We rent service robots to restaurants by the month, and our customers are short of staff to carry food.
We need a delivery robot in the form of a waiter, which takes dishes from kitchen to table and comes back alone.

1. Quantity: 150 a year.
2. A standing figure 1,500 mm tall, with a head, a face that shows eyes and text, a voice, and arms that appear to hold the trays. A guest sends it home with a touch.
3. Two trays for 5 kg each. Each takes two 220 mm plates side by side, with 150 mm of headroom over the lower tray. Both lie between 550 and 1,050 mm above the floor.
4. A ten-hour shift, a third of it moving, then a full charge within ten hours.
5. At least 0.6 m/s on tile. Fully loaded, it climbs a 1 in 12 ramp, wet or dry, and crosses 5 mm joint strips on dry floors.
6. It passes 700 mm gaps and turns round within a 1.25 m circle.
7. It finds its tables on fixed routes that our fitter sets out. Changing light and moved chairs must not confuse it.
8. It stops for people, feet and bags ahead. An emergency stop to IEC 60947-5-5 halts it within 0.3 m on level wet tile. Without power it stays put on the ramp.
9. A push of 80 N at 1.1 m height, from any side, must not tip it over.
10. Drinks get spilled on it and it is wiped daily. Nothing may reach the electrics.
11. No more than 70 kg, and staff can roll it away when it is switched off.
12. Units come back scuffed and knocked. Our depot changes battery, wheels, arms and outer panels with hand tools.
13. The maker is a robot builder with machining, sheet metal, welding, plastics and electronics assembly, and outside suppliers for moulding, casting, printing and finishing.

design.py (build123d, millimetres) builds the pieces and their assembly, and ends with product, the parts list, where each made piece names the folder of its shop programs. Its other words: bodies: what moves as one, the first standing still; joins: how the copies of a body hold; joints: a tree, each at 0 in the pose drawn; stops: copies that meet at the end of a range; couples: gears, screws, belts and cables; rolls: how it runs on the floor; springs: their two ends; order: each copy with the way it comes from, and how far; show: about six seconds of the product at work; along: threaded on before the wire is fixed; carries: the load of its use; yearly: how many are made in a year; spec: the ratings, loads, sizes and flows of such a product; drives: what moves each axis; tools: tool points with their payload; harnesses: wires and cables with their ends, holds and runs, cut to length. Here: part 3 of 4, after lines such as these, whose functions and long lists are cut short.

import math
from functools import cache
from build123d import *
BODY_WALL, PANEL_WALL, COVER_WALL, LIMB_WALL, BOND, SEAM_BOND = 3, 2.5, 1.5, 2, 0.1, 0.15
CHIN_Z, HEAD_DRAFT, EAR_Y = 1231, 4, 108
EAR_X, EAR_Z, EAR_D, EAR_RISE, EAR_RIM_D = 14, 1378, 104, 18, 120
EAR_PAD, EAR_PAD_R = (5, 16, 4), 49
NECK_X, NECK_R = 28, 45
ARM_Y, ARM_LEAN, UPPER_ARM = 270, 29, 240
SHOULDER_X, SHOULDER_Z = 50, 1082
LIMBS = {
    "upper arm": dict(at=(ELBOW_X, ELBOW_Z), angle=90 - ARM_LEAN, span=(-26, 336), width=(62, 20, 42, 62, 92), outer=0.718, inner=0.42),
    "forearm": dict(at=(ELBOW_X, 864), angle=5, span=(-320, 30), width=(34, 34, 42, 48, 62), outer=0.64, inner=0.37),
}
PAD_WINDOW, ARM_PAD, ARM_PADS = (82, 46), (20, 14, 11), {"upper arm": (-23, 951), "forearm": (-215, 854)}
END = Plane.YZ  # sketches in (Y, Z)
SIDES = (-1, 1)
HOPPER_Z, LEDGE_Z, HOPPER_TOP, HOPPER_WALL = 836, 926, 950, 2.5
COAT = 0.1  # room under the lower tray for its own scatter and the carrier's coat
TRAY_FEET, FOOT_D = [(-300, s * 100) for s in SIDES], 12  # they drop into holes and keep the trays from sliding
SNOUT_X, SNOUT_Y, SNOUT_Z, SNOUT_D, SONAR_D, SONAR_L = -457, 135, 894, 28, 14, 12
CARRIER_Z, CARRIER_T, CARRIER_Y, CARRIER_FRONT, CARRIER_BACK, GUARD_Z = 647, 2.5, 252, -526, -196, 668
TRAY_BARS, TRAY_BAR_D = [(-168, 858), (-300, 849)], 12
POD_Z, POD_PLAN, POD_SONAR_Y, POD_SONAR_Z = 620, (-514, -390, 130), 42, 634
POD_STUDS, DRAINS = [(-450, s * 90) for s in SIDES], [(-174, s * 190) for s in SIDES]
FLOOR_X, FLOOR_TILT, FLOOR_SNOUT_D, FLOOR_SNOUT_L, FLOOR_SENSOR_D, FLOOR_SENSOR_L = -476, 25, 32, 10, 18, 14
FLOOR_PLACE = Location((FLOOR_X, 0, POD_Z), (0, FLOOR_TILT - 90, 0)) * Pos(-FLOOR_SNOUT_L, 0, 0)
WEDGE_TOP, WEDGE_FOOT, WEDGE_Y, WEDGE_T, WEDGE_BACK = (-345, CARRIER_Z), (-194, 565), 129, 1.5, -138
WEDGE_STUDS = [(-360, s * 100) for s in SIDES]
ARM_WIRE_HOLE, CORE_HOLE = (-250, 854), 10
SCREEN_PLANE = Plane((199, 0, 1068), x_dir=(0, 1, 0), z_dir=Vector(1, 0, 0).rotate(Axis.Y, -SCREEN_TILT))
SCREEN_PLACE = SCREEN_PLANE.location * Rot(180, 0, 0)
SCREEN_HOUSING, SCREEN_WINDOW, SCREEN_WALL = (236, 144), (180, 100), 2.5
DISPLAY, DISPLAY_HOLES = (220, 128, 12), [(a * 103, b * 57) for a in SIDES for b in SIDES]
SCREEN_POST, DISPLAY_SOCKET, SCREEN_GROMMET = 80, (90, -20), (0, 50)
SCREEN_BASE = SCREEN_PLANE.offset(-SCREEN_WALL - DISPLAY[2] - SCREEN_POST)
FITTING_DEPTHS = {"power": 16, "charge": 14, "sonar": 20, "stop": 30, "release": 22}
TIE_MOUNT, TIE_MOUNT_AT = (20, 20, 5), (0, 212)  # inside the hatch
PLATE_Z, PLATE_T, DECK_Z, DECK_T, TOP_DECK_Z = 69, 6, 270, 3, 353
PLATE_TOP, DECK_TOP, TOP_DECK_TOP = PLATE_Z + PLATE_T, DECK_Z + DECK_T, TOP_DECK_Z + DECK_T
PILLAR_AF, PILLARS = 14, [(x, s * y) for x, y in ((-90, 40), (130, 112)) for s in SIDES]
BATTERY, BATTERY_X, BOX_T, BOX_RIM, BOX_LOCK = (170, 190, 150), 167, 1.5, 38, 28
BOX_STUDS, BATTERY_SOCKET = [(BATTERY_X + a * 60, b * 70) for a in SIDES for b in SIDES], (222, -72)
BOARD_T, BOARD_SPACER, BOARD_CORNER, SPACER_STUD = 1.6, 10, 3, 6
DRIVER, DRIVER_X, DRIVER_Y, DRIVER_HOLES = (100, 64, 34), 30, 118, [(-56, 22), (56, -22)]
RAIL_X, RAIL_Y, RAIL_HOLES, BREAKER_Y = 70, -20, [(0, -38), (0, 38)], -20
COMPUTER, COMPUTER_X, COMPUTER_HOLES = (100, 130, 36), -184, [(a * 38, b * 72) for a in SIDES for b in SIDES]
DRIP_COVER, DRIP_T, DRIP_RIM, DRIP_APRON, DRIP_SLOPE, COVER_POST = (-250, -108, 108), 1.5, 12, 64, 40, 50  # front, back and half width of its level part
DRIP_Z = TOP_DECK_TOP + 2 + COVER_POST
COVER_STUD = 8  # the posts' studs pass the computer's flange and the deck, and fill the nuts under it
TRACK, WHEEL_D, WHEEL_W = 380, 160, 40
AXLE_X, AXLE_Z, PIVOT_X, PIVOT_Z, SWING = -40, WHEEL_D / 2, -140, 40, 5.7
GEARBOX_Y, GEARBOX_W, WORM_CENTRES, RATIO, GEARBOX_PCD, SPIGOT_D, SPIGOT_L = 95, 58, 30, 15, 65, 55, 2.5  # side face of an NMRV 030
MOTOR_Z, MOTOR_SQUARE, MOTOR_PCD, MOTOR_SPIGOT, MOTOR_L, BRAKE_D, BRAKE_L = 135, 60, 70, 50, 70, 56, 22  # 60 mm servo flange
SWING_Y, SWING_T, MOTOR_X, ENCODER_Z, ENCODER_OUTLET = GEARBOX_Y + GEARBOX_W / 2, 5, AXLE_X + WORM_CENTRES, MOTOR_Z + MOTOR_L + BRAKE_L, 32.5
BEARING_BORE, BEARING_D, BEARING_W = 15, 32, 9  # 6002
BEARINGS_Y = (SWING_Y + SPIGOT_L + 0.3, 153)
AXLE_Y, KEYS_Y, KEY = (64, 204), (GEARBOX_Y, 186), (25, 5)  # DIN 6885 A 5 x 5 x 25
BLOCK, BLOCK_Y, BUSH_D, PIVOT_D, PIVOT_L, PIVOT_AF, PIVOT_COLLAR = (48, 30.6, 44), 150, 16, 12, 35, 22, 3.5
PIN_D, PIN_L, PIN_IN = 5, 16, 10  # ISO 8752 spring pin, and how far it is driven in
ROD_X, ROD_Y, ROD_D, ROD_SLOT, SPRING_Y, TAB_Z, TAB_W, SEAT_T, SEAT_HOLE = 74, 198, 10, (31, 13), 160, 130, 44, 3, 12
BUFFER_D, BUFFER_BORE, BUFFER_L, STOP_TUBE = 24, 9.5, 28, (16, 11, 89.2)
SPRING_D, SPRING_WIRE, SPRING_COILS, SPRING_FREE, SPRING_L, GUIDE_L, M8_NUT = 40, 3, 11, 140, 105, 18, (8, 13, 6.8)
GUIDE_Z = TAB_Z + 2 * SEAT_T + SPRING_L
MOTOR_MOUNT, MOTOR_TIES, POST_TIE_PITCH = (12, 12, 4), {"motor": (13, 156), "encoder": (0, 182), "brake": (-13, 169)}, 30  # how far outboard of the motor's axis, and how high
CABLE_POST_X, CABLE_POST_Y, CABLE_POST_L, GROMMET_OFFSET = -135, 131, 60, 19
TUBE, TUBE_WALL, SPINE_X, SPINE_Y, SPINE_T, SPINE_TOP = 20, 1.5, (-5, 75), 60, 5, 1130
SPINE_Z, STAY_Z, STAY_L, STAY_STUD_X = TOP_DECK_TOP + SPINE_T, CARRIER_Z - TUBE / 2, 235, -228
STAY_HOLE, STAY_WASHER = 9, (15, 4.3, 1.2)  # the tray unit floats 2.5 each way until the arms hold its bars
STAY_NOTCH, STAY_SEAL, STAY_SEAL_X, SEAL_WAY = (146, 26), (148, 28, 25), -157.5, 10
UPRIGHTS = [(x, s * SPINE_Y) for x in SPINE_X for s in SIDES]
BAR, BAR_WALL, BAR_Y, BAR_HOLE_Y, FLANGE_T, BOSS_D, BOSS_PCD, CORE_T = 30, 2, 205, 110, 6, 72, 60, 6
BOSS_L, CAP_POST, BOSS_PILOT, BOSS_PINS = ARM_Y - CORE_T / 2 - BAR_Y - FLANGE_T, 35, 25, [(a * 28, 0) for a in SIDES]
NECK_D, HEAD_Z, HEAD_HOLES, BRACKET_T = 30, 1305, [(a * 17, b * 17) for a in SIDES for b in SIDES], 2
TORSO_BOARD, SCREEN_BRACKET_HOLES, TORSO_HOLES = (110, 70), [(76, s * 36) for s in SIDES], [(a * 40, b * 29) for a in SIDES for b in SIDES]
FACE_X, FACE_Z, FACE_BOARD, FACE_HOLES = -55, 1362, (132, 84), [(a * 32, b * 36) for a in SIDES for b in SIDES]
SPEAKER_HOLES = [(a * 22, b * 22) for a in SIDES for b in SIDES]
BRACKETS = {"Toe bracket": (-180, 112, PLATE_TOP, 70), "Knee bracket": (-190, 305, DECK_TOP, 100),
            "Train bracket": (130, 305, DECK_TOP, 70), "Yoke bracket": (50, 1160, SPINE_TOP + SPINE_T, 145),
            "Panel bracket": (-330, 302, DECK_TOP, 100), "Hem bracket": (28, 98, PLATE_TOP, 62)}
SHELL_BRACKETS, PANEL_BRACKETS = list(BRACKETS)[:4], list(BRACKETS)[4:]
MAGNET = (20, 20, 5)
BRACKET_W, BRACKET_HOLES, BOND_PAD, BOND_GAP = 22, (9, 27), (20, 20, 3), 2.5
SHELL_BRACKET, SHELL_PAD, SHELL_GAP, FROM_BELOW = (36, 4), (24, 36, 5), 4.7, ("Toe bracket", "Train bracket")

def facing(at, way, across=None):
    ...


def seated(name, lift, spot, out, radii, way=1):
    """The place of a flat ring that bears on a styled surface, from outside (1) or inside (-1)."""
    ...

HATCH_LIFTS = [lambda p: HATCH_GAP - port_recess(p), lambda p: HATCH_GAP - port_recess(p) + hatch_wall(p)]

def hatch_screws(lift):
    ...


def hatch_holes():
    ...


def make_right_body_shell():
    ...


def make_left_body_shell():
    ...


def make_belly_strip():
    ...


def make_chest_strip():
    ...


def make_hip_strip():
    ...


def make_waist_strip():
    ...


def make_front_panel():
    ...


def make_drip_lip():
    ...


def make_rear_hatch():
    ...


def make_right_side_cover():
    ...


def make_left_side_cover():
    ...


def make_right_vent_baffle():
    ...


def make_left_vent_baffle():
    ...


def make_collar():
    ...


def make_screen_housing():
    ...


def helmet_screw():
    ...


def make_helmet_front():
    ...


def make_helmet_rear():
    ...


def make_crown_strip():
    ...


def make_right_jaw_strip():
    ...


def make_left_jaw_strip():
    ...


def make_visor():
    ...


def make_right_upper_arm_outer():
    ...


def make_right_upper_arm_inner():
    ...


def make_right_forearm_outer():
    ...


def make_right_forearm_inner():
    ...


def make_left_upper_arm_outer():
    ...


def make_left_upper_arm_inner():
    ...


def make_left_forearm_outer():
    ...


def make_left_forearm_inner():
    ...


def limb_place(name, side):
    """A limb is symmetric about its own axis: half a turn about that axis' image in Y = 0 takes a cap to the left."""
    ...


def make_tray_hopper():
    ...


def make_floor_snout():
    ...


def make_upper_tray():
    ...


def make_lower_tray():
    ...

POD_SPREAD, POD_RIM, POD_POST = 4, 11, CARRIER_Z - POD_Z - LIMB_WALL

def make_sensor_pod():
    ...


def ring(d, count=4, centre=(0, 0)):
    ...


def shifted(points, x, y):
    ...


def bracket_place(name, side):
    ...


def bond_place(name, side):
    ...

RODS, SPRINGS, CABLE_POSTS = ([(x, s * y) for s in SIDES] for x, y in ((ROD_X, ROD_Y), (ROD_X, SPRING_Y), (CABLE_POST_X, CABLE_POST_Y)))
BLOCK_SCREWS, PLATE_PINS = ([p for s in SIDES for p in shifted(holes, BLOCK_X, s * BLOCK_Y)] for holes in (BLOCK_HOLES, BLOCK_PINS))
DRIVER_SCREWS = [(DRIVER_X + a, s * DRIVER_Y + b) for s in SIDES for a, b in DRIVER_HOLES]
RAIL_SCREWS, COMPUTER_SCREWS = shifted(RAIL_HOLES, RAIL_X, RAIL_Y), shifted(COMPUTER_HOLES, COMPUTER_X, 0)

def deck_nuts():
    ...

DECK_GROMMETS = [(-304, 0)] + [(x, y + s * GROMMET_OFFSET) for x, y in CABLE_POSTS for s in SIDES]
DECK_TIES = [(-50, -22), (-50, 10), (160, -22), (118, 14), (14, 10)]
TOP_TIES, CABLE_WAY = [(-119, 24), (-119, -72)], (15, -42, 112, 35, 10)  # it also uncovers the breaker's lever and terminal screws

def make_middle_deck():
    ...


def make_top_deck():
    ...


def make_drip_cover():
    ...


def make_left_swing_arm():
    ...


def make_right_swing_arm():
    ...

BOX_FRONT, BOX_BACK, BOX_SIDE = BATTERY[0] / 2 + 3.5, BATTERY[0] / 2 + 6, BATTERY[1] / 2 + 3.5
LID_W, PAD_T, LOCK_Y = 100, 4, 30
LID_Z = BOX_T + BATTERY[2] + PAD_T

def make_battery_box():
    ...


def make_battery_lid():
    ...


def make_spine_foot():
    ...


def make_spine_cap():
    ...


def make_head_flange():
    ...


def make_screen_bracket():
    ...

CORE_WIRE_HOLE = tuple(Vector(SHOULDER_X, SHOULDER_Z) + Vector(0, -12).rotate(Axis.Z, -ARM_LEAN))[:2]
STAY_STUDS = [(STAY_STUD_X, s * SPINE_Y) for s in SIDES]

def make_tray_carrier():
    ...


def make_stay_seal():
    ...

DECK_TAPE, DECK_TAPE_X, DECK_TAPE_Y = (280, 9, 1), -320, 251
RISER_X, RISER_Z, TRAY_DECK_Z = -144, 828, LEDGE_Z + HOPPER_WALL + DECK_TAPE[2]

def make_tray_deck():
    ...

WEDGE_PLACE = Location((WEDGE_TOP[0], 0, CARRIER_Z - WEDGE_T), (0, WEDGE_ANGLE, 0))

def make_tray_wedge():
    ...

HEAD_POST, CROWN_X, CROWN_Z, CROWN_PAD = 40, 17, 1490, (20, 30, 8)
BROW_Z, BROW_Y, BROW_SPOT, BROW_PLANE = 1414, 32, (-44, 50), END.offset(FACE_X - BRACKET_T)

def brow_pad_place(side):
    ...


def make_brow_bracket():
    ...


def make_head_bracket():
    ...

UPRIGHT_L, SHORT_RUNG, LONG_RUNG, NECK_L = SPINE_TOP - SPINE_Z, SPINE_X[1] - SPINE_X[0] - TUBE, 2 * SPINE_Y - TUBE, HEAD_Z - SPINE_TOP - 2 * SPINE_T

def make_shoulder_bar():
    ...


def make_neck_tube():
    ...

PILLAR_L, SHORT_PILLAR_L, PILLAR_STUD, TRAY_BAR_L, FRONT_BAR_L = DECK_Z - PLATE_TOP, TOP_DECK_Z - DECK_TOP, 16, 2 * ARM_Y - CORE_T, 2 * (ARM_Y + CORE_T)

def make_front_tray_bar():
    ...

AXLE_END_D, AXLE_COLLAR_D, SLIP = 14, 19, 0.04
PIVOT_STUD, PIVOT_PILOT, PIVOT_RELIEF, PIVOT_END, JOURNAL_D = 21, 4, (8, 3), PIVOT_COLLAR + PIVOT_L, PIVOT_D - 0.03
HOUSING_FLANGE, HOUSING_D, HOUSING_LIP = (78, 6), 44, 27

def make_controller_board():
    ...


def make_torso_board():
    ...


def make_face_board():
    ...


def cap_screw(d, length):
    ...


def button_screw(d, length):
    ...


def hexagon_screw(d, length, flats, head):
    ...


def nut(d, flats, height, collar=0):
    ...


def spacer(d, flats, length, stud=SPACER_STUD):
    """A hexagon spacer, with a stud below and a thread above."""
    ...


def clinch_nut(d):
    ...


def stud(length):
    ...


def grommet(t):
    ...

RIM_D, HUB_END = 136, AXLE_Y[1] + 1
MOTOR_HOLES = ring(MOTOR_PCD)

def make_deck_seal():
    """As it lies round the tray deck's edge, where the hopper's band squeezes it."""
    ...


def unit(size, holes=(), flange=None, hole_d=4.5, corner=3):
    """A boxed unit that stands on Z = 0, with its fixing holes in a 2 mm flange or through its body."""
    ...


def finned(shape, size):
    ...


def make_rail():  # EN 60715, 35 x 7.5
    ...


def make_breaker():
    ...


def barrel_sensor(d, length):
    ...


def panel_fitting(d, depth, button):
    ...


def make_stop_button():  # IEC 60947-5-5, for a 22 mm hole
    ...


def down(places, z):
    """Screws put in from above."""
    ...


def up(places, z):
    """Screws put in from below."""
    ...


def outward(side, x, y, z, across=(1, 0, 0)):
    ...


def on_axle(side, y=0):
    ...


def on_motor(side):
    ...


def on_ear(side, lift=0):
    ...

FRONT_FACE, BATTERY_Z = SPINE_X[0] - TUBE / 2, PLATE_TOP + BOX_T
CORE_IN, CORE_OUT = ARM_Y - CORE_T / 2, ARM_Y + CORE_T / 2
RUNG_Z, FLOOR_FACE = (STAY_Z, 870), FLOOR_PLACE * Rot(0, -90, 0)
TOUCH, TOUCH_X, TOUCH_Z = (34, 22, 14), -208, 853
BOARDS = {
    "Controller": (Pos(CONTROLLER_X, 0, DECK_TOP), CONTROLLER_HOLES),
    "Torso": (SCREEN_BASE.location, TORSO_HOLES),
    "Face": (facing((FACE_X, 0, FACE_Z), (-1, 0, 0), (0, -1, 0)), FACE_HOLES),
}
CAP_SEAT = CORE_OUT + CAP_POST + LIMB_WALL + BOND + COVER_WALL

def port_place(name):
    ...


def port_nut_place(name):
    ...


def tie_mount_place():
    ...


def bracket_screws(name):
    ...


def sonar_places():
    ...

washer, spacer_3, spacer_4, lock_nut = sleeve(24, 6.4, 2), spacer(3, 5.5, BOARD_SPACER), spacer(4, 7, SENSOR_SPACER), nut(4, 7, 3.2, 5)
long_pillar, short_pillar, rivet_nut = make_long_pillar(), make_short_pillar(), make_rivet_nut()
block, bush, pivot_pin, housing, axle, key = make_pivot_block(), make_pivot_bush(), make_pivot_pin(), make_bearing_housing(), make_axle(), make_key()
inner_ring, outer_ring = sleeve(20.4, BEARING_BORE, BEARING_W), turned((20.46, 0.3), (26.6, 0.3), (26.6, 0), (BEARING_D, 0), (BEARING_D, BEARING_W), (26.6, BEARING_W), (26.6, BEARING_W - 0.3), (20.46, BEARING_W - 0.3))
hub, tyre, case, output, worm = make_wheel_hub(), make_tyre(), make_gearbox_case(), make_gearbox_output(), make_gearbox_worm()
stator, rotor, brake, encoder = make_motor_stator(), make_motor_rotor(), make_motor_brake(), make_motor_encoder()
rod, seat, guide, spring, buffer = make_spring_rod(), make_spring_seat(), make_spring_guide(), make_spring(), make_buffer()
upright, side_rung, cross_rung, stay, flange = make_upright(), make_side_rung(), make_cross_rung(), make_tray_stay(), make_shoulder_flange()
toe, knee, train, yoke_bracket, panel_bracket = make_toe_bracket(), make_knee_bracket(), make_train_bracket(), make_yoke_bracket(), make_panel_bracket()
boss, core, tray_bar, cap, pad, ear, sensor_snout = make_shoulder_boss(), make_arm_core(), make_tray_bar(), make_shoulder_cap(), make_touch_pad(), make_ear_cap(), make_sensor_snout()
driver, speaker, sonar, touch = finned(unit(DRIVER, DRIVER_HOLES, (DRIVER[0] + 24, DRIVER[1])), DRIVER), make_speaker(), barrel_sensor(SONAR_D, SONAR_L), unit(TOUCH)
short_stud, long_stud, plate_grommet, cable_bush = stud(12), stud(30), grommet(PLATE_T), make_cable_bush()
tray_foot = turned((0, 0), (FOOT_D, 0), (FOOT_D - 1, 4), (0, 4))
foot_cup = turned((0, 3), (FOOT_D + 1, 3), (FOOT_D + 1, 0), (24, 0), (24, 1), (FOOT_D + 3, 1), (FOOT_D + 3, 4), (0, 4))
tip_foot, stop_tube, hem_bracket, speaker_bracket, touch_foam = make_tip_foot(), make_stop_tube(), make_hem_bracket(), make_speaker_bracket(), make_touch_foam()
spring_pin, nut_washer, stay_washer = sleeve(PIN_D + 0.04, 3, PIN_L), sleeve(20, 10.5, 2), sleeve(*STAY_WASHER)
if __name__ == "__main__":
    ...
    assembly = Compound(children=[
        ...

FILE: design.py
        *[facing((PIVOT_X, s * (BLOCK_Y + w * BLOCK[1] / 2), PIVOT_Z), (0, -s * w, 0)) * bush for s in SIDES for w in SIDES],  # Pivot bush
        *[p * cap_screw(6, 16) for p in down(BLOCK_SCREWS, PLATE_TOP)],  # Block screw
        *[p * spring_pin for p in down(PLATE_PINS, PLATE_Z - PIN_IN)],  # Block pin
        *[outward(s, PIVOT_X, SWING_Y + SWING_T, PIVOT_Z) * pivot_pin for s in SIDES],  # Pivot pin
        *[facing((PIVOT_X, s * SWING_Y, PIVOT_Z), (0, -s, 0)) * nut_washer for s in SIDES],  # Pivot washer
        *[facing((PIVOT_X, s * (SWING_Y - 2), PIVOT_Z), (0, -s, 0)) * nut(10, 16, 8.4, 11.4) for s in SIDES],  # Pivot nut
        *[outward(s, PIVOT_X, SWING_Y + SWING_T + PIVOT_END, PIVOT_Z) * washer for s in SIDES],  # Pivot end washer
        *[outward(s, PIVOT_X, SWING_Y + SWING_T + PIVOT_END + 2, PIVOT_Z) * cap_screw(6, 12) for s in SIDES],  # Pivot screw
        outward(-1, AXLE_X, SWING_Y, AXLE_Z) * make_left_swing_arm(),  # Left swing arm-1
        outward(1, AXLE_X, SWING_Y, AXLE_Z, (-1, 0, 0)) * make_right_swing_arm(),  # Right swing arm-1
        *[on_axle(s) * housing for s in SIDES],  # Bearing housing
        *[on_axle(s, y) * inner_ring for s in SIDES for y in BEARINGS_Y],  # Bearing inner ring
        *[on_axle(s, y) * outer_ring for s in SIDES for y in BEARINGS_Y],  # Bearing outer ring
        *[on_axle(s) * axle for s in SIDES],  # Axle
        *[on_axle(s, y) * Pos(d / 2 - 3, 0, 0) * key for s in SIDES for y, d in zip(KEYS_Y, (AXLE_END_D, BEARING_BORE))],  # Key
        *[on_axle(s) * hub for s in SIDES],  # Wheel hub
        *[on_axle(s, TRACK / 2) * tyre for s in SIDES],  # Tyre
        *[on_axle(s, HUB_END) * washer for s in SIDES],  # Wheel washer
        *[on_axle(s, HUB_END + 2) * cap_screw(6, 16) for s in SIDES],  # Wheel screw with thread lock
        *[Pos(AXLE_X, s * GEARBOX_Y, AXLE_Z) * case for s in SIDES],  # Gearbox case
        *[on_axle(s, GEARBOX_Y) * output for s in SIDES],  # Gearbox output
        *[on_motor(s) * worm for s in SIDES],  # Gearbox worm
        *[outward(s, AXLE_X + x, SWING_Y + SWING_T + HOUSING_FLANGE[1], AXLE_Z + z) * cap_screw(6, 20) for s in SIDES for x, z in ring(GEARBOX_PCD)],  # Gearbox screw
        *[on_motor(s) * stator for s in SIDES],  # Motor stator
        *[on_motor(s) * rotor for s in SIDES],  # Motor rotor
        *[on_motor(s) * Pos(0, 0, MOTOR_L) * brake for s in SIDES],  # Motor brake
        *[on_motor(s) * Pos(0, 0, MOTOR_L + BRAKE_L) * encoder for s in SIDES],  # Motor encoder
        *[on_motor(s) * p * cap_screw(5, 16) for s in SIDES for p in down(MOTOR_HOLES, 7)],  # Motor screw
        *[facing((MOTOR_X - MOTOR_SQUARE / 2, s * (GEARBOX_Y + aside), z), (-1, 0, 0), (0, 0, 1)) * unit(MOTOR_MOUNT, corner=1) for s in SIDES for aside, z in MOTOR_TIES.values()],  # Motor tie mount
        *[p * rod for p in down(RODS, PLATE_TOP)],  # Spring rod
        *[p * seat for p in down(SPRINGS, TAB_Z)],  # Spring seat
        *[p * spring for p in down(SPRINGS, TAB_Z + SEAT_T)],  # Spring
        *[p * guide for p in down(SPRINGS, GUIDE_Z)],  # Spring guide
        *[p * hexagon_screw(8, 60, 13, 5.3) for p in down(SPRINGS, DECK_TOP)],  # Preload screw
        *[Pos(x, y, z) * nut(*M8_NUT) for z in (DECK_Z - M8_NUT[2], GUIDE_Z + M8_NUT[2], GUIDE_Z) for x, y in SPRINGS],  # Preload nut
        *[p * buffer for p in down(RODS, PLATE_TOP) + down(RODS, DECK_Z - STOP_TUBE[2] - BUFFER_L)],  # Buffer
        *[p * stop_tube for p in up(RODS, DECK_Z)],  # Stop tube
        *[p * cap_screw(6, 16) for p in up(RODS, PLATE_Z) + down(RODS, DECK_TOP)],  # Rod screw
        *[p * long_pillar for p in down(PILLARS, PLATE_TOP)],  # Long pillar
        *[p * short_pillar for p in down(PILLARS, DECK_TOP)],  # Short pillar
        *[p * cap_screw(8, 20) for p in up(PILLARS, PLATE_Z) + down(PILLARS, SPINE_Z)],  # Pillar screw
        Pos(0, 0, DECK_Z) * make_middle_deck(),  # Middle deck-1
        Pos(0, 0, TOP_DECK_Z) * make_top_deck(),  # Top deck-1
        *[p * grommet(DECK_T) for p in (*down(DECK_GROMMETS, DECK_Z), SCREEN_BASE.location * Pos(*SCREEN_GROMMET, -DECK_T))],  # Deck grommet
        *[p * clinch_nut(4) for p in up(deck_nuts(), DECK_Z)],  # Deck nut
        *[p * clinch_nut(4) for p in down(CABLE_POSTS, DECK_TOP)],  # Post nut
        *[p * spacer(4, 7, CABLE_POST_L) for p in up(CABLE_POSTS, DECK_Z)],  # Cable post
        *[p * clinch_nut(4) for p in up(COMPUTER_SCREWS, TOP_DECK_Z)],  # Computer nut
        Pos(BATTERY_X, 0, PLATE_TOP) * make_battery_box(),  # Battery box-1
        *[p * stud(15) for p in up(BOX_STUDS, BATTERY_Z)],  # Box stud
        *[p * lock_nut for p in up(BOX_STUDS, PLATE_Z)],  # Box nut
        *[facing((BATTERY_X + BOX_BACK - BOX_T, s * LOCK_Y, PLATE_TOP + BOX_LOCK), (-1, 0, 0)) * clinch_nut(4) for s in SIDES],  # Lid nut
        Pos(BATTERY_X, 0, BATTERY_Z) * unit(BATTERY),  # Battery-1
        Pos(BATTERY_X, 0, BATTERY_Z + BATTERY[2] - 2) * unit((140, 80, PAD_T + 2)),  # Lid pad-1
        Pos(BATTERY_X, 0, PLATE_TOP + LID_Z) * make_battery_lid(),  # Battery lid-1
        *[facing((BATTERY_X + BOX_BACK + BOX_T, s * LOCK_Y, PLATE_TOP + BOX_LOCK), (1, 0, 0)) * button_screw(4, 6) for s in SIDES],  # Lid screw
        *[Pos(DRIVER_X, s * DRIVER_Y, DECK_TOP) * driver for s in SIDES],  # Motor driver
        *[p * button_screw(4, 10) for p in down(DRIVER_SCREWS, DECK_TOP + 2)],  # Driver screw
        Pos(RAIL_X, RAIL_Y, DECK_TOP) * make_rail(),  # DIN rail-1
        *[p * button_screw(4, 10) for p in down(RAIL_SCREWS, DECK_TOP + 1)],  # Rail screw
        Pos(RAIL_X, BREAKER_Y, DECK_TOP) * make_breaker(),  # Circuit breaker-1
        Pos(COMPUTER_X, 0, TOP_DECK_TOP) * finned(unit(COMPUTER, COMPUTER_HOLES, (COMPUTER[0] - 8, COMPUTER[1] + 26)), COMPUTER),  # Computer-1
        *[p * spacer(4, 7, COVER_POST, COVER_STUD) for p in down(COMPUTER_SCREWS, DRIP_Z - COVER_POST)],  # Cover post
        Pos(0, 0, DRIP_Z) * make_drip_cover(),  # Drip cover-1
        *[p * button_screw(4, 10) for p in down(COMPUTER_SCREWS, DRIP_Z + DRIP_T)],  # Computer screw
        BOARDS["Controller"][0] * Pos(0, 0, BOARD_SPACER) * make_controller_board(),  # Controller board-1
        BOARDS["Torso"][0] * Pos(0, 0, BOARD_SPACER) * make_torso_board(),  # Torso board-1
        BOARDS["Face"][0] * Pos(0, 0, BOARD_SPACER) * make_face_board(),  # Face board-1
        *[base * p * clinch_nut(3) for base, holes in BOARDS.values() for p in up(holes, -DECK_T)],  # Board nut
        *[base * p * spacer_3 for base, holes in BOARDS.values() for p in down(holes, 0)],  # Board spacer
        *[base * p * button_screw(3, 6) for base, holes in BOARDS.values() for p in down(holes, BOARD_SPACER + BOARD_T)],  # Board screw
        Pos(0, 0, TOP_DECK_TOP) * make_spine_foot(),  # Spine foot-1
        *[p * upright for p in down(UPRIGHTS, SPINE_Z)],  # Upright
        *[facing((SPINE_X[0] + TUBE / 2, s * SPINE_Y, z), (1, 0, 0), (0, 0, -1)) * side_rung for z in RUNG_Z for s in SIDES],  # Side rung
        *[facing((SPINE_X[1], -LONG_RUNG / 2, z - 60), (0, 1, 0), (0, 0, -1)) * cross_rung for z in RUNG_Z],  # Cross rung
        *[facing((FRONT_FACE, s * SPINE_Y, STAY_Z), (-1, 0, 0), (0, 0, 1)) * stay for s in SIDES],  # Tray stay
        facing((SHOULDER_X, -BAR_Y, SHOULDER_Z), (0, 1, 0), (0, 0, -1)) * make_shoulder_bar(),  # Shoulder bar-1
        *[outward(s, SHOULDER_X, BAR_Y, SHOULDER_Z) * flange for s in SIDES],  # Shoulder flange
        *[p * grommet(BAR_WALL) for p in up([(SHOULDER_X, s * BAR_HOLE_Y) for s in SIDES], SHOULDER_Z - BAR / 2 + BAR_WALL)],  # Bar grommet
        SCREEN_BASE.location * Pos(0, 0, -DECK_T) * make_screen_bracket(),  # Screen bracket-1
        *[p * button_screw(4, 10) for p in down(SCREEN_BRACKET_HOLES, SPINE_TOP + SPINE_T + DECK_T)],  # Screen bracket screw
        *[SCREEN_BASE.location * p * clinch_nut(4) for p in up(DISPLAY_HOLES, -DECK_T)],  # Screen nut
        *[SCREEN_BASE.location * p * spacer(4, 7, SCREEN_POST) for p in down(DISPLAY_HOLES, 0)],  # Screen post
        Pos(0, 0, SPINE_TOP) * make_spine_cap(),  # Spine cap-1
        Pos(NECK_X, 0, SPINE_TOP + SPINE_T) * make_neck_tube(),  # Neck tube-1
        Pos(NECK_X, 0, HEAD_Z - SPINE_T) * make_head_flange(),  # Head flange-1
        *[bracket_place("Toe bracket", s) * toe for s in SIDES],  # Toe bracket
        *[bracket_place("Knee bracket", s) * knee for s in SIDES],  # Knee bracket
        *[bracket_place("Train bracket", s) * train for s in SIDES],  # Train bracket
        *[bracket_place("Yoke bracket", s) * yoke_bracket for s in SIDES],  # Yoke bracket
        *[bracket_place("Panel bracket", s) * panel_bracket for s in SIDES],  # Panel bracket
        *[bracket_place("Hem bracket", s) * hem_bracket for s in SIDES],  # Hem bracket
        *[bond_place(name, s) * unit(MAGNET) for name in PANEL_BRACKETS for s in SIDES],  # Panel magnet
        *[bond_place(name, s) * Pos(0, 0, MAGNET[2]) * unit(BOND_PAD) for name in PANEL_BRACKETS for s in SIDES],  # Magnet pad
        *[bond_place(name, s) * unit(SHELL_PAD) for name in SHELL_BRACKETS for s in SIDES],  # Bonding pad
        *[p * button_screw(4, 10) for name in BRACKETS for p in bracket_screws(name)],  # Bracket screw
        Location() * make_left_body_shell(),  # Left body shell-1
        Location() * make_right_body_shell(),  # Right body shell-1
        Location() * make_belly_strip(),  # Belly strip-1
        Location() * make_chest_strip(),  # Chest strip-1
        Location() * make_hip_strip(),  # Hip strip-1
        Location() * make_waist_strip(),  # Waist strip-1
        Location() * make_left_vent_baffle(),  # Left vent baffle-1
        Location() * make_right_vent_baffle(),  # Right vent baffle-1
        Location() * make_left_side_cover(),  # Left side cover-1
        Location() * make_right_side_cover(),  # Right side cover-1
        Location() * make_front_panel(),  # Front panel-1
        Location() * make_drip_lip(),  # Drip lip-1
        Location() * make_collar(),  # Collar-1
        Location() * make_rear_hatch(),  # Rear hatch-1
        *[facing(p - n * BOND, -n) * rivet_nut for p, n in hatch_screws(0)],  # Rivet nut
        *[facing(seated("rear hatch", HATCH_LIFTS[1], p, n, (2.5, 3.8)), n) * button_screw(4, 12) for p, n, _ in hatch_holes()[:6]],  # Hatch screw with lock patch
        port_place("power") * panel_fitting(20, FITTING_DEPTHS["power"], 4),  # Power switch-1
        port_place("charge") * panel_fitting(16, FITTING_DEPTHS["charge"], 0.5),  # Charge socket-1
        port_place("sonar") * panel_fitting(22, FITTING_DEPTHS["sonar"], 1),  # Rear ultrasonic sensor-1
        port_place("stop") * make_stop_button(),  # Emergency stop button-1
        port_place("release") * panel_fitting(16, FITTING_DEPTHS["release"], 1.8),  # Brake release button-1
        port_nut_place("power") * nut(20, 23, 3),  # Switch nut-1
        port_nut_place("charge") * nut(16, 19, 3),  # Socket nut-1
        port_nut_place("sonar") * nut(22, 25, 3),  # Sensor nut-1
        port_nut_place("stop") * nut(22, 25, 3),  # Button nut-1
        port_nut_place("release") * nut(16, 19, 3),  # Release nut-1
        tie_mount_place() * unit(TIE_MOUNT),  # Tie mount-1
        SCREEN_PLACE * make_screen_housing(),  # Screen housing-1

        SCREEN_PLANE.location * Pos(0, 0, -SCREEN_WALL - DISPLAY[2]) * unit(DISPLAY, DISPLAY_HOLES),  # Touch display-1
        *[SCREEN_PLANE.location * p * button_screw(4, 20) for p in down(DISPLAY_HOLES, 0)],  # Display screw
        Pos(NECK_X, 0, HEAD_Z) * make_head_bracket(),  # Head bracket-1
        *[on_ear(s) * speaker_bracket for s in SIDES],  # Speaker bracket
        *[p * button_screw(4, 10) for p in down(shifted(HEAD_HOLES, NECK_X, 0), HEAD_Z + DECK_T)],  # Head screw
        *[on_ear(s, BRACKET_T) * speaker for s in SIDES],  # Speaker
        *[on_ear(s, BRACKET_T) * p * button_screw(3, 6) for s in SIDES for p in down(SPEAKER_HOLES, 2)],  # Speaker screw
        *[on_ear(s) * p * clinch_nut(3) for s in SIDES for p in up(SPEAKER_HOLES, 0)],  # Speaker nut
        facing(*helmet_screw()) * Pos(0, 0, -LIMB_WALL - BOND - HEAD_POST) * spacer(4, 7, HEAD_POST),  # Helmet post-1
        facing(*helmet_screw()) * Location((0, 0, -LIMB_WALL - BOND - HEAD_POST - DECK_T), (180, 0, 0)) * clinch_nut(4),  # Helmet nut-1
        Pos(CROWN_X, 0, CROWN_Z) * unit(CROWN_PAD),  # Crown pad-1
        BROW_PLANE.location * make_brow_bracket(),  # Brow bracket-1
        *[brow_pad_place(s) * unit(BOND_PAD) for s in SIDES],  # Brow pad
        *[facing((FACE_X - BRACKET_T, s * BROW_Y, BROW_Z), (-1, 0, 0)) * clinch_nut(4) for s in SIDES],  # Brow nut
        *[facing((FACE_X + DECK_T, s * BROW_Y, BROW_Z), (1, 0, 0)) * button_screw(4, 10) for s in SIDES],  # Brow screw
        facing(*helmet_screw()) * Pos(0, 0, BOND / 2) * button_screw(4, 10),  # Helmet screw-1
        Location() * make_helmet_rear(),  # Helmet rear-1
        Location() * make_helmet_front(),  # Helmet front-1
        Location() * make_crown_strip(),  # Crown strip-1
        Location() * make_left_jaw_strip(),  # Left jaw strip-1
        Location() * make_right_jaw_strip(),  # Right jaw strip-1
        Location() * make_visor(),  # Visor-1
        *[on_ear(s, BRACKET_T) * p * unit(EAR_PAD, corner=1) for s in SIDES for p in PolarLocations(EAR_PAD_R, 4, 45)],  # Ear pad
        *[on_ear(s, BRACKET_T + EAR_PAD[2]) * ear for s in SIDES],  # Ear cap
        *[outward(s, SHOULDER_X, BAR_Y + FLANGE_T, SHOULDER_Z) * boss for s in SIDES],  # Shoulder boss
        *[outward(s, SHOULDER_X + a, CORE_IN - PIN_IN, SHOULDER_Z + b) * spring_pin for s in SIDES for a, b in BOSS_PINS],  # Boss pin
        *[facing((0, s * ARM_Y + CORE_T / 2, 0), (0, -1, 0), (1, 0, 0)) * core for s in SIDES],  # Arm core
        *[outward(s, x, CORE_IN, z) * cable_bush for s in SIDES for x, z in (CORE_WIRE_HOLE, ARM_WIRE_HOLE)],  # Cable bush
        *[facing((x, s * CORE_IN, z), (0, -s, 0), Vector(1, 0, 0).rotate(Axis.Y, -LIMBS[name]["angle"])) * unit(ARM_PAD) for s in SIDES for name, (x, z) in ARM_PADS.items()],  # Arm pad
        *[outward(s, SHOULDER_X + a, CORE_OUT, SHOULDER_Z + b) * cap_screw(6, 70) for s in SIDES for a, b in ring(BOSS_PCD)],  # Shoulder screw
        *[outward(s, SHOULDER_X, CORE_OUT, SHOULDER_Z) * spacer(4, 7, CAP_POST) for s in SIDES],  # Cap post
        *[outward(s, TOUCH_X, CORE_OUT, TOUCH_Z) * touch for s in SIDES],  # Touch sensor
        *[limb_place("forearm", s) * touch_foam for s in SIDES],  # Touch foam
        Location() * make_left_upper_arm_inner(),  # Left upper arm inner-1
        Location() * make_left_upper_arm_outer(),  # Left upper arm outer-1
        Location() * make_left_forearm_inner(),  # Left forearm inner-1
        Location() * make_left_forearm_outer(),  # Left forearm outer-1
        Location() * make_right_upper_arm_inner(),  # Right upper arm inner-1
        Location() * make_right_upper_arm_outer(),  # Right upper arm outer-1
        Location() * make_right_forearm_inner(),  # Right forearm inner-1
        Location() * make_right_forearm_outer(),  # Right forearm outer-1
        *[limb_place("upper arm", s) * cap for s in SIDES],  # Shoulder cap
        *[outward(s, SHOULDER_X, CAP_SEAT, SHOULDER_Z) * button_screw(4, 10) for s in SIDES],  # Cap screw
        *[limb_place("forearm", s) * pad for s in SIDES],  # Touch pad
        Pos(0, 0, CARRIER_Z) * make_tray_carrier(),  # Tray carrier-1
        *[p * long_stud for p in up(STAY_STUDS, CARRIER_Z + CARRIER_T)],  # Stay stud
        *[p * stay_washer for p in up(STAY_STUDS, CARRIER_Z - TUBE)],  # Stay washer
        *[p * lock_nut for p in up(STAY_STUDS, CARRIER_Z - TUBE - STAY_WASHER[2])],  # Stay nut
        Pos(STAY_SEAL_X, 0, STAY_Z) * END.location * make_stay_seal(),  # Stay seal-1
        *[p * short_stud for p in up(WEDGE_STUDS, CARRIER_Z + CARRIER_T)],  # Wedge stud
        *[p * lock_nut for p in up(WEDGE_STUDS, CARRIER_Z - WEDGE_T)],  # Wedge nut
        WEDGE_PLACE * make_tray_wedge(),  # Tray wedge-1
        Location() * make_sensor_pod(),  # Sensor pod-1
        *[p * short_stud for p in up(POD_STUDS, CARRIER_Z + CARRIER_T)],  # Pod stud
        *[p * nut(4, 7, POD_POST) for p in up(POD_STUDS, CARRIER_Z)],  # Pod post
        *[p * button_screw(4, 10) for p in up(POD_STUDS, POD_Z)],  # Pod screw
        FLOOR_PLACE * make_floor_snout(),  # Floor snout-1
        FLOOR_FACE * barrel_sensor(FLOOR_SENSOR_D, FLOOR_SENSOR_L),  # Floor sensor-1
        Location() * make_tray_hopper(),  # Tray hopper-1
        *[Pos(SNOUT_X, s * SNOUT_Y, SNOUT_Z) * sensor_snout for s in SIDES],  # Sensor snout
        *[p * sonar for p in sonar_places()],  # Ultrasonic sensor
        outward(1, TRAY_BARS[0][0], -CORE_IN, TRAY_BARS[0][1]) * tray_bar,  # Tray bar-1
        outward(1, TRAY_BARS[1][0], -FRONT_BAR_L / 2, TRAY_BARS[1][1]) * make_front_tray_bar(),  # Front tray bar-1
        *[outward(s, TRAY_BARS[0][0], CORE_OUT, TRAY_BARS[0][1]) * cap_screw(6, 16) for s in SIDES],  # Bar screw
        *[Pos(DECK_TAPE_X, s * DECK_TAPE_Y, LEDGE_Z + HOPPER_WALL) * unit(DECK_TAPE) for s in SIDES],  # Deck tape
        Pos(0, 0, TRAY_DECK_Z) * make_tray_deck(),  # Tray deck-1
        Pos(0, 0, TRAY_DECK_Z) * make_deck_seal(),  # Deck seal-1
        *[p * foot_cup for p in up(TRAY_FEET, TRAY_DECK_Z)],  # Foot cup
        Pos(0, 0, TRAY_DECK_Z + BRACKET_T) * make_upper_tray(),  # Upper tray-1
        Pos(0, 0, CARRIER_Z + CARRIER_T + COAT) * make_lower_tray(),  # Lower tray-1
        *[p * tray_foot for z in (TRAY_DECK_Z + BRACKET_T, CARRIER_Z + CARRIER_T + COAT) for p in up(TRAY_FEET, z)],  # Tray foot
    ])


# ---------------------------------------------------------------- wiring

def bus(rail):
    return rail, "GND", "CANH", "CANL"


def sonar_nets(n):
    return "SENSOR_5V", "GND", "TRIGGER", f"ECHO{n}"


FACE_NETS, SPEAKER_NETS = ("+5V", "GND", "FACE_DATA", "FACE_CLOCK", "FACE_LATCH"), ("SPK_LN", "SPK_LP", "SPK_RP", "SPK_RN")
SPINE_NETS = FACE_NETS + ("TRIGGER", "TOUCH_L", "TOUCH_R", "ECHO1", "ECHO2", "ECHO3", "ECHO4")
BRAKE_NETS = ("BRAKE_FEED", "BRAKE_LOW")
STOP_NETS = ("STOP_FEED", "STOP_FEED", "GND", "COIL_A", "COIL_B", "GND", "RELEASE_FEED", "GND", "RELEASE", "GND")  # no button's return lies beside a feed
# Sockets of the boards: JST family, place, turn, and nets from pin 1 on.
SOCKETS = {
    "Controller": {
        "J1": ("VH", (61, -22), 270, ("BAT", "GND")),
        "J2": ("VH", (61, 12), 90, ("SWITCHED", "BAT", "CHARGE", "GND", "+5V", "GND", "TRIGGER", "ECHO5")),
        "J3": ("VH", (61, -62), 270, bus("VMOTOR")),
        "J4": ("VH", (61, 62), 90, bus("VMOTOR")),
        "J5": ("XH", (-63, -10), 90, bus("+12V")),
        "J6": ("XH", (-63, 10), 90, bus("+12V")),
        "J7": ("XH", (-63, 56), 90, ("+12V", "GND", "TX", "RX")),
        "J8": ("XH", (24, 38), 90, SPINE_NETS),
        "J10": ("XH", (-33, -79), 0, STOP_NETS + bus("+12V")),
        "J11": ("XH", (20, -79), 0, BRAKE_NETS),
        "J12": ("XH", (20, 79), 180, BRAKE_NETS),
    },
    "Torso": {
        "J1": ("XH", (-16, -27), 0, SPINE_NETS),
        "J2": ("XH", (28, -6), 0, ("AUDIO_L", "GND", "AUDIO_R")),
        "J3": ("XH", (0, 27), 180, FACE_NETS + SPEAKER_NETS),
        "J4": ("XH", (-48, 6), 270, sonar_nets(1) + ("SENSOR_5V", "GND", "TOUCH_L")),
        "J5": ("XH", (48, 6), 90, sonar_nets(2) + ("SENSOR_5V", "GND", "TOUCH_R")),
        "J6": ("XH", (20, -27), 0, sonar_nets(3) + sonar_nets(4)),
    },
    "Face": {"J1": ("XH", (0, -36), 0, FACE_NETS)},
}

ABOVE, BELOW, AHEAD, BEHIND, LEFT, RIGHT = (0, 0, 1), (0, 0, -1), (-1, 0, 0), (1, 0, 0), (0, -1, 0), (0, 1, 0)
HANDS = ("Left", "Right")
BOTH_SIDES = list(zip((1, 2), SIDES, HANDS))
COLOURS = {"GND": "black", "CANH": "yellow", "CANL": "green", "TRIG": "yellow", "ECHO": "white", "TOUC": "blue", "FACE": "green", "TX": "white", "RX": "green", "STOP": "orange", "COIL": "violet", "CHAR": "brown", "RELE": "blue", "BRAK": "brown"}
ENCODER_CORES = {"ENC_5V": "red", "GND": "black", "ENC_A": "white", "ENC_B": "grey", "HALL_U": "yellow", "HALL_V": "green", "HALL_W": "blue"}


def socket(name, ref, **more):
    return {"board": f"{name} board-1", "ref": ref, **more}


def end(copy, by, at, out, row, **more):
    return {"on": copy, "by": by, "at": list(at), "out": list(out), "row": list(row), **more}


def tie(copy, at, along):
    return {"tie": copy, "at": list(at), "along": along}


def tape(copy, at, along):
    return {"by": "tape", "on": copy, "at": list(at), "along": along}


def deck_tie(k):
    return tie("Middle deck-1", (*DECK_TIES[k], DECK_TOP + 4), BEHIND)


def upright_tie(n, dx, dy, z):
    x, y = UPRIGHTS[n - 1]
    return tie(f"Upright-{n}", (x + dx, y + dy, z), ABOVE)


def loop_ties(n, s, cable, beside, high):
    """A motor cable's ties at both sides of the suspension: on the motor's front, and on the cable post."""
    aside, low = MOTOR_TIES[cable]
    mount, x, y = 3 * n - 2 + list(MOTOR_TIES).index(cable), CABLE_POST_X + beside[0], s * (CABLE_POST_Y + beside[1])
    return {"body": tie(f"Motor tie mount-{mount}", (MOTOR_FRONT - MOTOR_MOUNT[2] - 3, s * (GEARBOX_Y + aside), low), ABOVE),
            "post": tie(f"Cable post-{n}", (x, y, high), BELOW), "top": tie(f"Cable post-{n}", (x, y, high + POST_TIE_PITCH), BELOW)}


def spine_ties(n, dx, dy, heights):
    return {f"t{k}": upright_tie(n, dx, dy, z) for k, z in enumerate(heights, 1)}


def wires(nets, a, b, size, amps, first=1, signal=None):
    """Wires from pin first of one end to pin 1 of the other; with a signal size, only the first two carry the supply."""
    return [[net, f"{a}.{first + k}", f"{b}.{k + 1}", f"{signal if signal and k > 1 else size} {COLOURS.get(net[:4], 'red')}", 0.05 if signal and k > 1 else amps] for k, net in enumerate(nets)]


def speaker_wires(n, hand):
    """The white lead goes to terminal 1, the plus, of each speaker, so that both play in phase."""
    leads = (f"SPK_{hand[0]}P", "white"), (f"SPK_{hand[0]}N", "grey")
    return [[net, f"hub.{SOCKETS['Torso']['J3'][3].index(net) + 1}", f"speaker{n}.{k}", f"AWG26 {colour}", 0.4] for k, (net, colour) in enumerate(leads, 1)]


def harness(name, after, ends, holds, runs, cover=None, **conductors):
    return {"name": name, "after": after, "ends": ends, "holds": holds, "runs": [{"via": via, "cover": cover} if cover else via for via in runs], **conductors}


def fitting_end(copy, port, by, pitch):
    back = Plane(port_place(port)).offset(-FITTING_DEPTHS[port])
    return end(copy, by, back.origin, -back.z_dir, Vector(0, 0, 1).cross(back.z_dir).normalized(), pitch=pitch)


def inline(copy, by, at, out, row, mates, **more):
    """One half of a plug pair between two harnesses."""
    return end(copy, by, at, out, row, mates=mates, **more)


def sonar_end(n):
    back = Plane(sonar_places()[n - 1]).offset(-SONAR_L)
    return end(f"Ultrasonic sensor-{n}", "JST GH 4", back.origin, -back.z_dir, RIGHT, keyed="numbered sleeve")


# Rails
#   BAT        24 V, 10 A: battery, two-pole breaker, Controller J1 (Battery lead, Controller feed); charged at 29.2 V and 3 A through F1 and D1 (Hatch feed, Hatch)
#   SWITCHED   24 V, 7.5 A: from BAT through the power switch (Hatch feed, Hatch)
#   RELEASE    24 V, 0.5 A: from BAT through F6 and the brake release button (Safety); only while that is held, the switched-off robot rolls by hand
#   STOP_FEED  24 V, 0.55 A: from SWITCHED or from RELEASE, to the stop button's contacts A and B (Safety)
#   VMOTOR     24 V, 5.6 A, 12 A for seconds: from SWITCHED through F2 and the relays K1 and K2 in series (K3 precharges it past K2), to both motor drivers (Left and Right driver)
#   BRAKE_FEED 24 V, 0.5 A: from contact A to both spring-applied brakes (Left and Right brake), and back through Q5, which contact B holds on; while the robot waits, the controller turns Q5 off, which sets the brakes and saves their 12 W
#   +12V       2 A converter U2: computer 0.7 A and through it the display 0.3 A (Computer, Display), track sensor, tag reader and floor sensor 0.1 A each
#   +5V        2 A converter U3: torso board (Spine), face 0.2 A and amplifier 0.7 A (Head), touch and distance sensors 0.1 A (shoulders, arms, snouts, Pod, Hatch)
# Each motor takes its phases from its driver (Left and Right motor), which reads its Hall sensors and encoder (Left and Right encoder).
# Drivers, track sensor, tag reader and floor sensor (Safety) hang on the CAN bus. In service the drivers brake electrically, at 0.5 m/s2. There is no fan.
# Either contact of the stop button alone cuts the drives and sets the brakes, whatever the release button does: A by K1 and the brakes' feed, B by K2, K3 and Q5.
BREAKER_Z, COMPUTER_Z, DRIVER_Z = DECK_TOP + 25, TOP_DECK_TOP + 17, DECK_TOP + 14
COMPUTER_FRONT, COMPUTER_BACK = (COMPUTER_X + s * COMPUTER[0] / 2 for s in SIDES)
HATCH_NETS, HATCH_PLUG, HATCH_TIE = SOCKETS["Controller"]["J2"][3], (168, 14, DECK_TOP + 7), Plane(tie_mount_place()).offset(TIE_MOUNT[2] + 4)
FLOOR_BACK = Plane(FLOOR_FACE).offset(-FLOOR_SENSOR_L)
STOP_WIRES = {1: "stop.1", 4: "stop.2", 2: "stop.3", 5: "stop.4", 7: "release.1", 9: "release.2"}
DRIVER_FRONT, MOTOR_FRONT = DRIVER_X - DRIVER[0] / 2, MOTOR_X - MOTOR_SQUARE / 2
harnesses = [
    harness("Battery lead", "Circuit breaker-1",
            {"pack": end("Battery-1", "XT60", (*BATTERY_SOCKET, BATTERY_Z + BATTERY[2]), ABOVE, RIGHT, after="Battery-1"), "breaker": end("Circuit breaker-1", "ferrule", (RAIL_X + 40, BREAKER_Y, BREAKER_Z), BEHIND, LEFT, pitch=18)},
            {"t": deck_tie(2)}, [["pack", 150, [210, -66, 278], [182, -28, 282], "t", 54, "breaker"]], wires=wires(("BAT", "GND"), "pack", "breaker", "AWG16 silicone", 7.5)),
    harness("Controller feed", "Board screw-1", {"breaker": end("Circuit breaker-1", "ferrule", (RAIL_X - 40, BREAKER_Y, BREAKER_Z), AHEAD, LEFT, pitch=18), "ctl": socket("Controller", "J1")},
            {"t": deck_tie(0)}, [["breaker", 85, "t", 135, [-125, -22, 322], "ctl"]], wires=wires(("BAT", "GND"), "breaker", "ctl", "AWG16 silicone", 7.5)),
    harness("Hatch feed", "Board screw-1", {"ctl": socket("Controller", "J2"), "plug": inline("Middle deck-1", "Mini-Fit 2x4", HATCH_PLUG, AHEAD, RIGHT, "Hatch.plug")},
            {"t1": deck_tie(1), "t2": deck_tie(4), "t3": deck_tie(3)}, [["ctl", 140, [-122, 10, 325], "t1", 65, "t2", 112, [70, 12, 290], "t3", 40, "plug"]], "braid",
            wires=[[net, f"ctl.{k}", f"plug.{k}", f"{size} {COLOURS.get(net[:4], 'red')}", amps]
                   for k, (net, (size, amps)) in enumerate(zip(HATCH_NETS, 2 * [("AWG16 silicone", 7.5)] + 2 * [("AWG18 silicone", 3)] + 4 * [("AWG22", 0.02)]), 1)]),
    harness("Hatch", "Tie mount-1",  # long enough to be unplugged with the hatch clear of the body
            {"plug": inline("Middle deck-1", "Mini-Fit 2x4", HATCH_PLUG, BEHIND, RIGHT, "Hatch feed.plug"), "power": fitting_end("Power switch-1", "power", "spade 4.8", 7),
             "charge": fitting_end("Charge socket-1", "charge", "solder", 6), "sonar": fitting_end("Rear ultrasonic sensor-1", "sonar", "JST PH 4", 2)},
            {"t": tie("Tie mount-1", HATCH_TIE.origin, LEFT)},
            [["plug", 390, [208, 40, 272], [222, 105, 245], [236, 140, 190], [262, 128, 150], [282, 85, 175], [286, 40, 204], "t"],
             ["t", 150, [286, -40, 203], [270, -70, 180], "power"], ["t", 125, [288, -26, 195], [282, -20, 150], "charge"], ["t", 130, [288, 28, 192], [274, 56, 150], "sonar"]], "braid",
            wires=wires(HATCH_NETS[:2], "plug", "power", "AWG16 silicone", 7.5)
            + wires(HATCH_NETS[2:4], "plug", "charge", "AWG18 silicone", 3, 3) + wires(HATCH_NETS[4:], "plug", "sonar", "AWG24", 0.02, 5)),
    harness("Safety", "Board screw-6",
            {"ctl": socket("Controller", "J10", after="Board screw-1"), "stop": fitting_end("Emergency stop button-1", "stop", "Micro-Fit 2x2", 3),
             "release": fitting_end("Brake release button-1", "release", "JST PA 2", 2), "floor": end("Floor sensor-1", "PicoBlade 4", FLOOR_BACK.origin, -FLOOR_BACK.z_dir, RIGHT)},
            {"p": tie("Top deck-1", (*TOP_TIES[1], TOP_DECK_TOP + 3), BEHIND), **spine_ties(1, -13, 0, (450, 570)), "r": tie("Side rung-1", (sum(SPINE_X) / 2, -SPINE_Y - 12.5, STAY_Z), BEHIND),
             **{name: upright_tie(3, 0, -12.5, z) for name, z in (("a", 700), ("b", 830), ("c", 950))},
             **{name: tape("Tray carrier-1", (x, -3.5, CARRIER_Z - 2), AHEAD) for name, x in (("g", -215), ("h", -350))}},
            [["ctl", 180, [-240, -90, 325], [-195, -100, 358], "p", 160, [-45, -70, 385], "t1", 122, "t2", 108, [-14, -78, 612], "r", 88, [68, -76, 652], "a", 132, "b", 122, "c", 175, [78, -95, 1000], [86, -124, 1048], "stop"],
             ["c", 250, [84, -82, 1000], [92, -92, 1060], [96, -118, 1098], "release"],
             ["t2", 260, [-35, -35, 615], [-110, -2.5, STAY_Z], [-145, -2.5, STAY_Z], "g", 136, "h", 145, [-388, -3, POD_SONAR_Z], [-440, -10, 636], "floor"]], "braid",
            wires=[[STOP_NETS[pin - 1], f"ctl.{pin}", to, f"AWG24 {COLOURS[STOP_NETS[pin - 1][:4]]}", 0.55] for pin, to in STOP_WIRES.items()] + wires(bus("+12V"), "ctl", "floor", "AWG26", 0.1, len(STOP_NETS) + 1)),
    harness("Computer", "@top deck", {"ctl": socket("Controller", "J7", keyed="red housing"), "pc": end("Computer-1", "JST XH 4", (COMPUTER_FRONT, 48, COMPUTER_Z), AHEAD, RIGHT)},
            {}, [["ctl", 110, [-272, 53, 355], "pc"]], "sleeve", wires=wires(SOCKETS["Controller"]["J7"][3], "ctl", "pc", "AWG22", 1, signal="AWG24")),
    harness("Spine", "Board screw-6", {"ctl": socket("Controller", "J8", after="Board screw-1"), "hub": socket("Torso", "J1")},
            {"p": tie("Top deck-1", (*TOP_TIES[0], TOP_DECK_Z - 3), BEHIND), **spine_ties(1, 0, 14, (450, 580, 710, 840)), "top": upright_tie(3, 0, 14, 950)},
            [["ctl", 110, [-165, 34, 336], "p", 305, [5, 22, 330], [36, 16, 360], [15, -22, 405], "t1", 132, "t2", 132, "t3", 132, "t4", 145, [35, -42, 895], "top", 140, [100, -30, 1002], [138, -18, 1012], "hub"]], "braid",
            wires=wires(SPINE_NETS, "ctl", "hub", "AWG22", 1, signal="AWG26")),
    harness("Audio", "Board screw-6", {"pc": end("Computer-1", "jack", (COMPUTER_BACK, 18, COMPUTER_Z), BEHIND, RIGHT), "hub": socket("Torso", "J2")},
            {**spine_ties(2, 0, -12, (450, 580, 710, 840)), "top": upright_tie(4, 0, -12, 950)},
            [["pc", 165, [-35, 30, 385], "t1", 132, "t2", 132, "t3", 132, "t4", 145, [35, 44, 895], "top", 195, [105, 44, 1000], [150, 42, 1014], [166, 34, 1040], "hub"]],
            cables=[{"kind": "2x0.14 screened cable", "d": 3.2, "from": "pc", "to": "hub", "cores": [["AUDIO_L", "1", "1", "white", 0.01], ["AUDIO_R", "2", "3", "red", 0.01], ["GND", "3", "2", "screen", 0.01]]}]),
    harness("Display", "Board screw-6",
            {"pc": end("Computer-1", "USB-C", (COMPUTER_BACK, 54, COMPUTER_Z + 3), BEHIND, RIGHT), "lcd": end("Touch display-1", "USB-C", SCREEN_PLANE.from_local_coords((*DISPLAY_SOCKET, -SCREEN_WALL - DISPLAY[2])), -SCREEN_PLANE.z_dir, RIGHT)},
            spine_ties(4, 0, 12.5, (520, 650, 780, 910)), [["pc", 285, [-30, 84, 388], [55, 80, 445], "t1", 132, "t2", 132, "t3", 132, "t4", 250, [62, 96, 995], [92, 96, 1046], "lcd"]],
            cables=[{"kind": "USB cable", "d": 4, "from": "pc", "to": "lcd", "amps": 0.8}]),
    harness("Head", "Board screw-6",
            {"hub": socket("Torso", "J3"), "face": socket("Face", "J1", after="Face board-1"),
             **{f"speaker{n}": end(f"Speaker-{n}", "spade 2.8", (EAR_X + 16, s * (EAR_Y - 14), EAR_Z), BEHIND, (0, 0, s), pitch=8, after="Brow screw-1") for n, s, _ in BOTH_SIDES}},
            {**{f"t{n}": tape("Head bracket-1", (NECK_X, s * 34, HEAD_Z + DECK_T + 1.6), (0, s, 0)) for n, s, _ in BOTH_SIDES}, "y": {"at": [NECK_X, 0, HEAD_Z + 12], "along": ABOVE}},
            [["hub", 350, [138, 0, 1104], [100, 0, 1110], [55, 0, 1108], [NECK_X, 0, SPINE_TOP], "y"], ["y", 100, [5, 0, 1340], "face"], *(["y", 56, [NECK_X, s * 11, 1328], f"t{n}", 130, [45, s * 68, 1328], [66, s * 86, 1362], f"speaker{n}"] for n, s, _ in BOTH_SIDES)], "braid",
            wires=wires(FACE_NETS, "hub", "face", "AWG26", 0.2) + [wire for n, _, hand in BOTH_SIDES for wire in speaker_wires(n, hand)]),
    harness("Pod", "Board screw-6", {"hub": socket("Torso", "J6"), "left": sonar_end(3), "right": sonar_end(4)},
            {**spine_ties(4, 12.5, 0, (920, 790)), "low": upright_tie(2, -12.5, 0, 690),
             **{name: tape("Tray carrier-1", (x, 3, CARRIER_Z - 2.5), AHEAD) for name, x in (("g", -215), ("h", -350))}, "y": {"at": [-420, 3, POD_SONAR_Z - 4], "along": AHEAD}},
            [["hub", 150, [140, 22, 1015], [110, 40, 975], "t1", 132, "t2", 205, [86, 80, 752], [45, 86, 738], [0, 82, 728], "low", 245, [-50, 25, 655], [-110, 2, STAY_Z], [-145, 2, STAY_Z], "g", 136, "h", 76, [-388, 3, POD_SONAR_Z], "y"], ["y", 108, "left"], ["y", 104, "right"]], "braid",
            wires=wires(sonar_nets(3), "hub", "left", "AWG26", 0.02) + wires(sonar_nets(4), "hub", "right", "AWG26", 0.02, 5)),
]
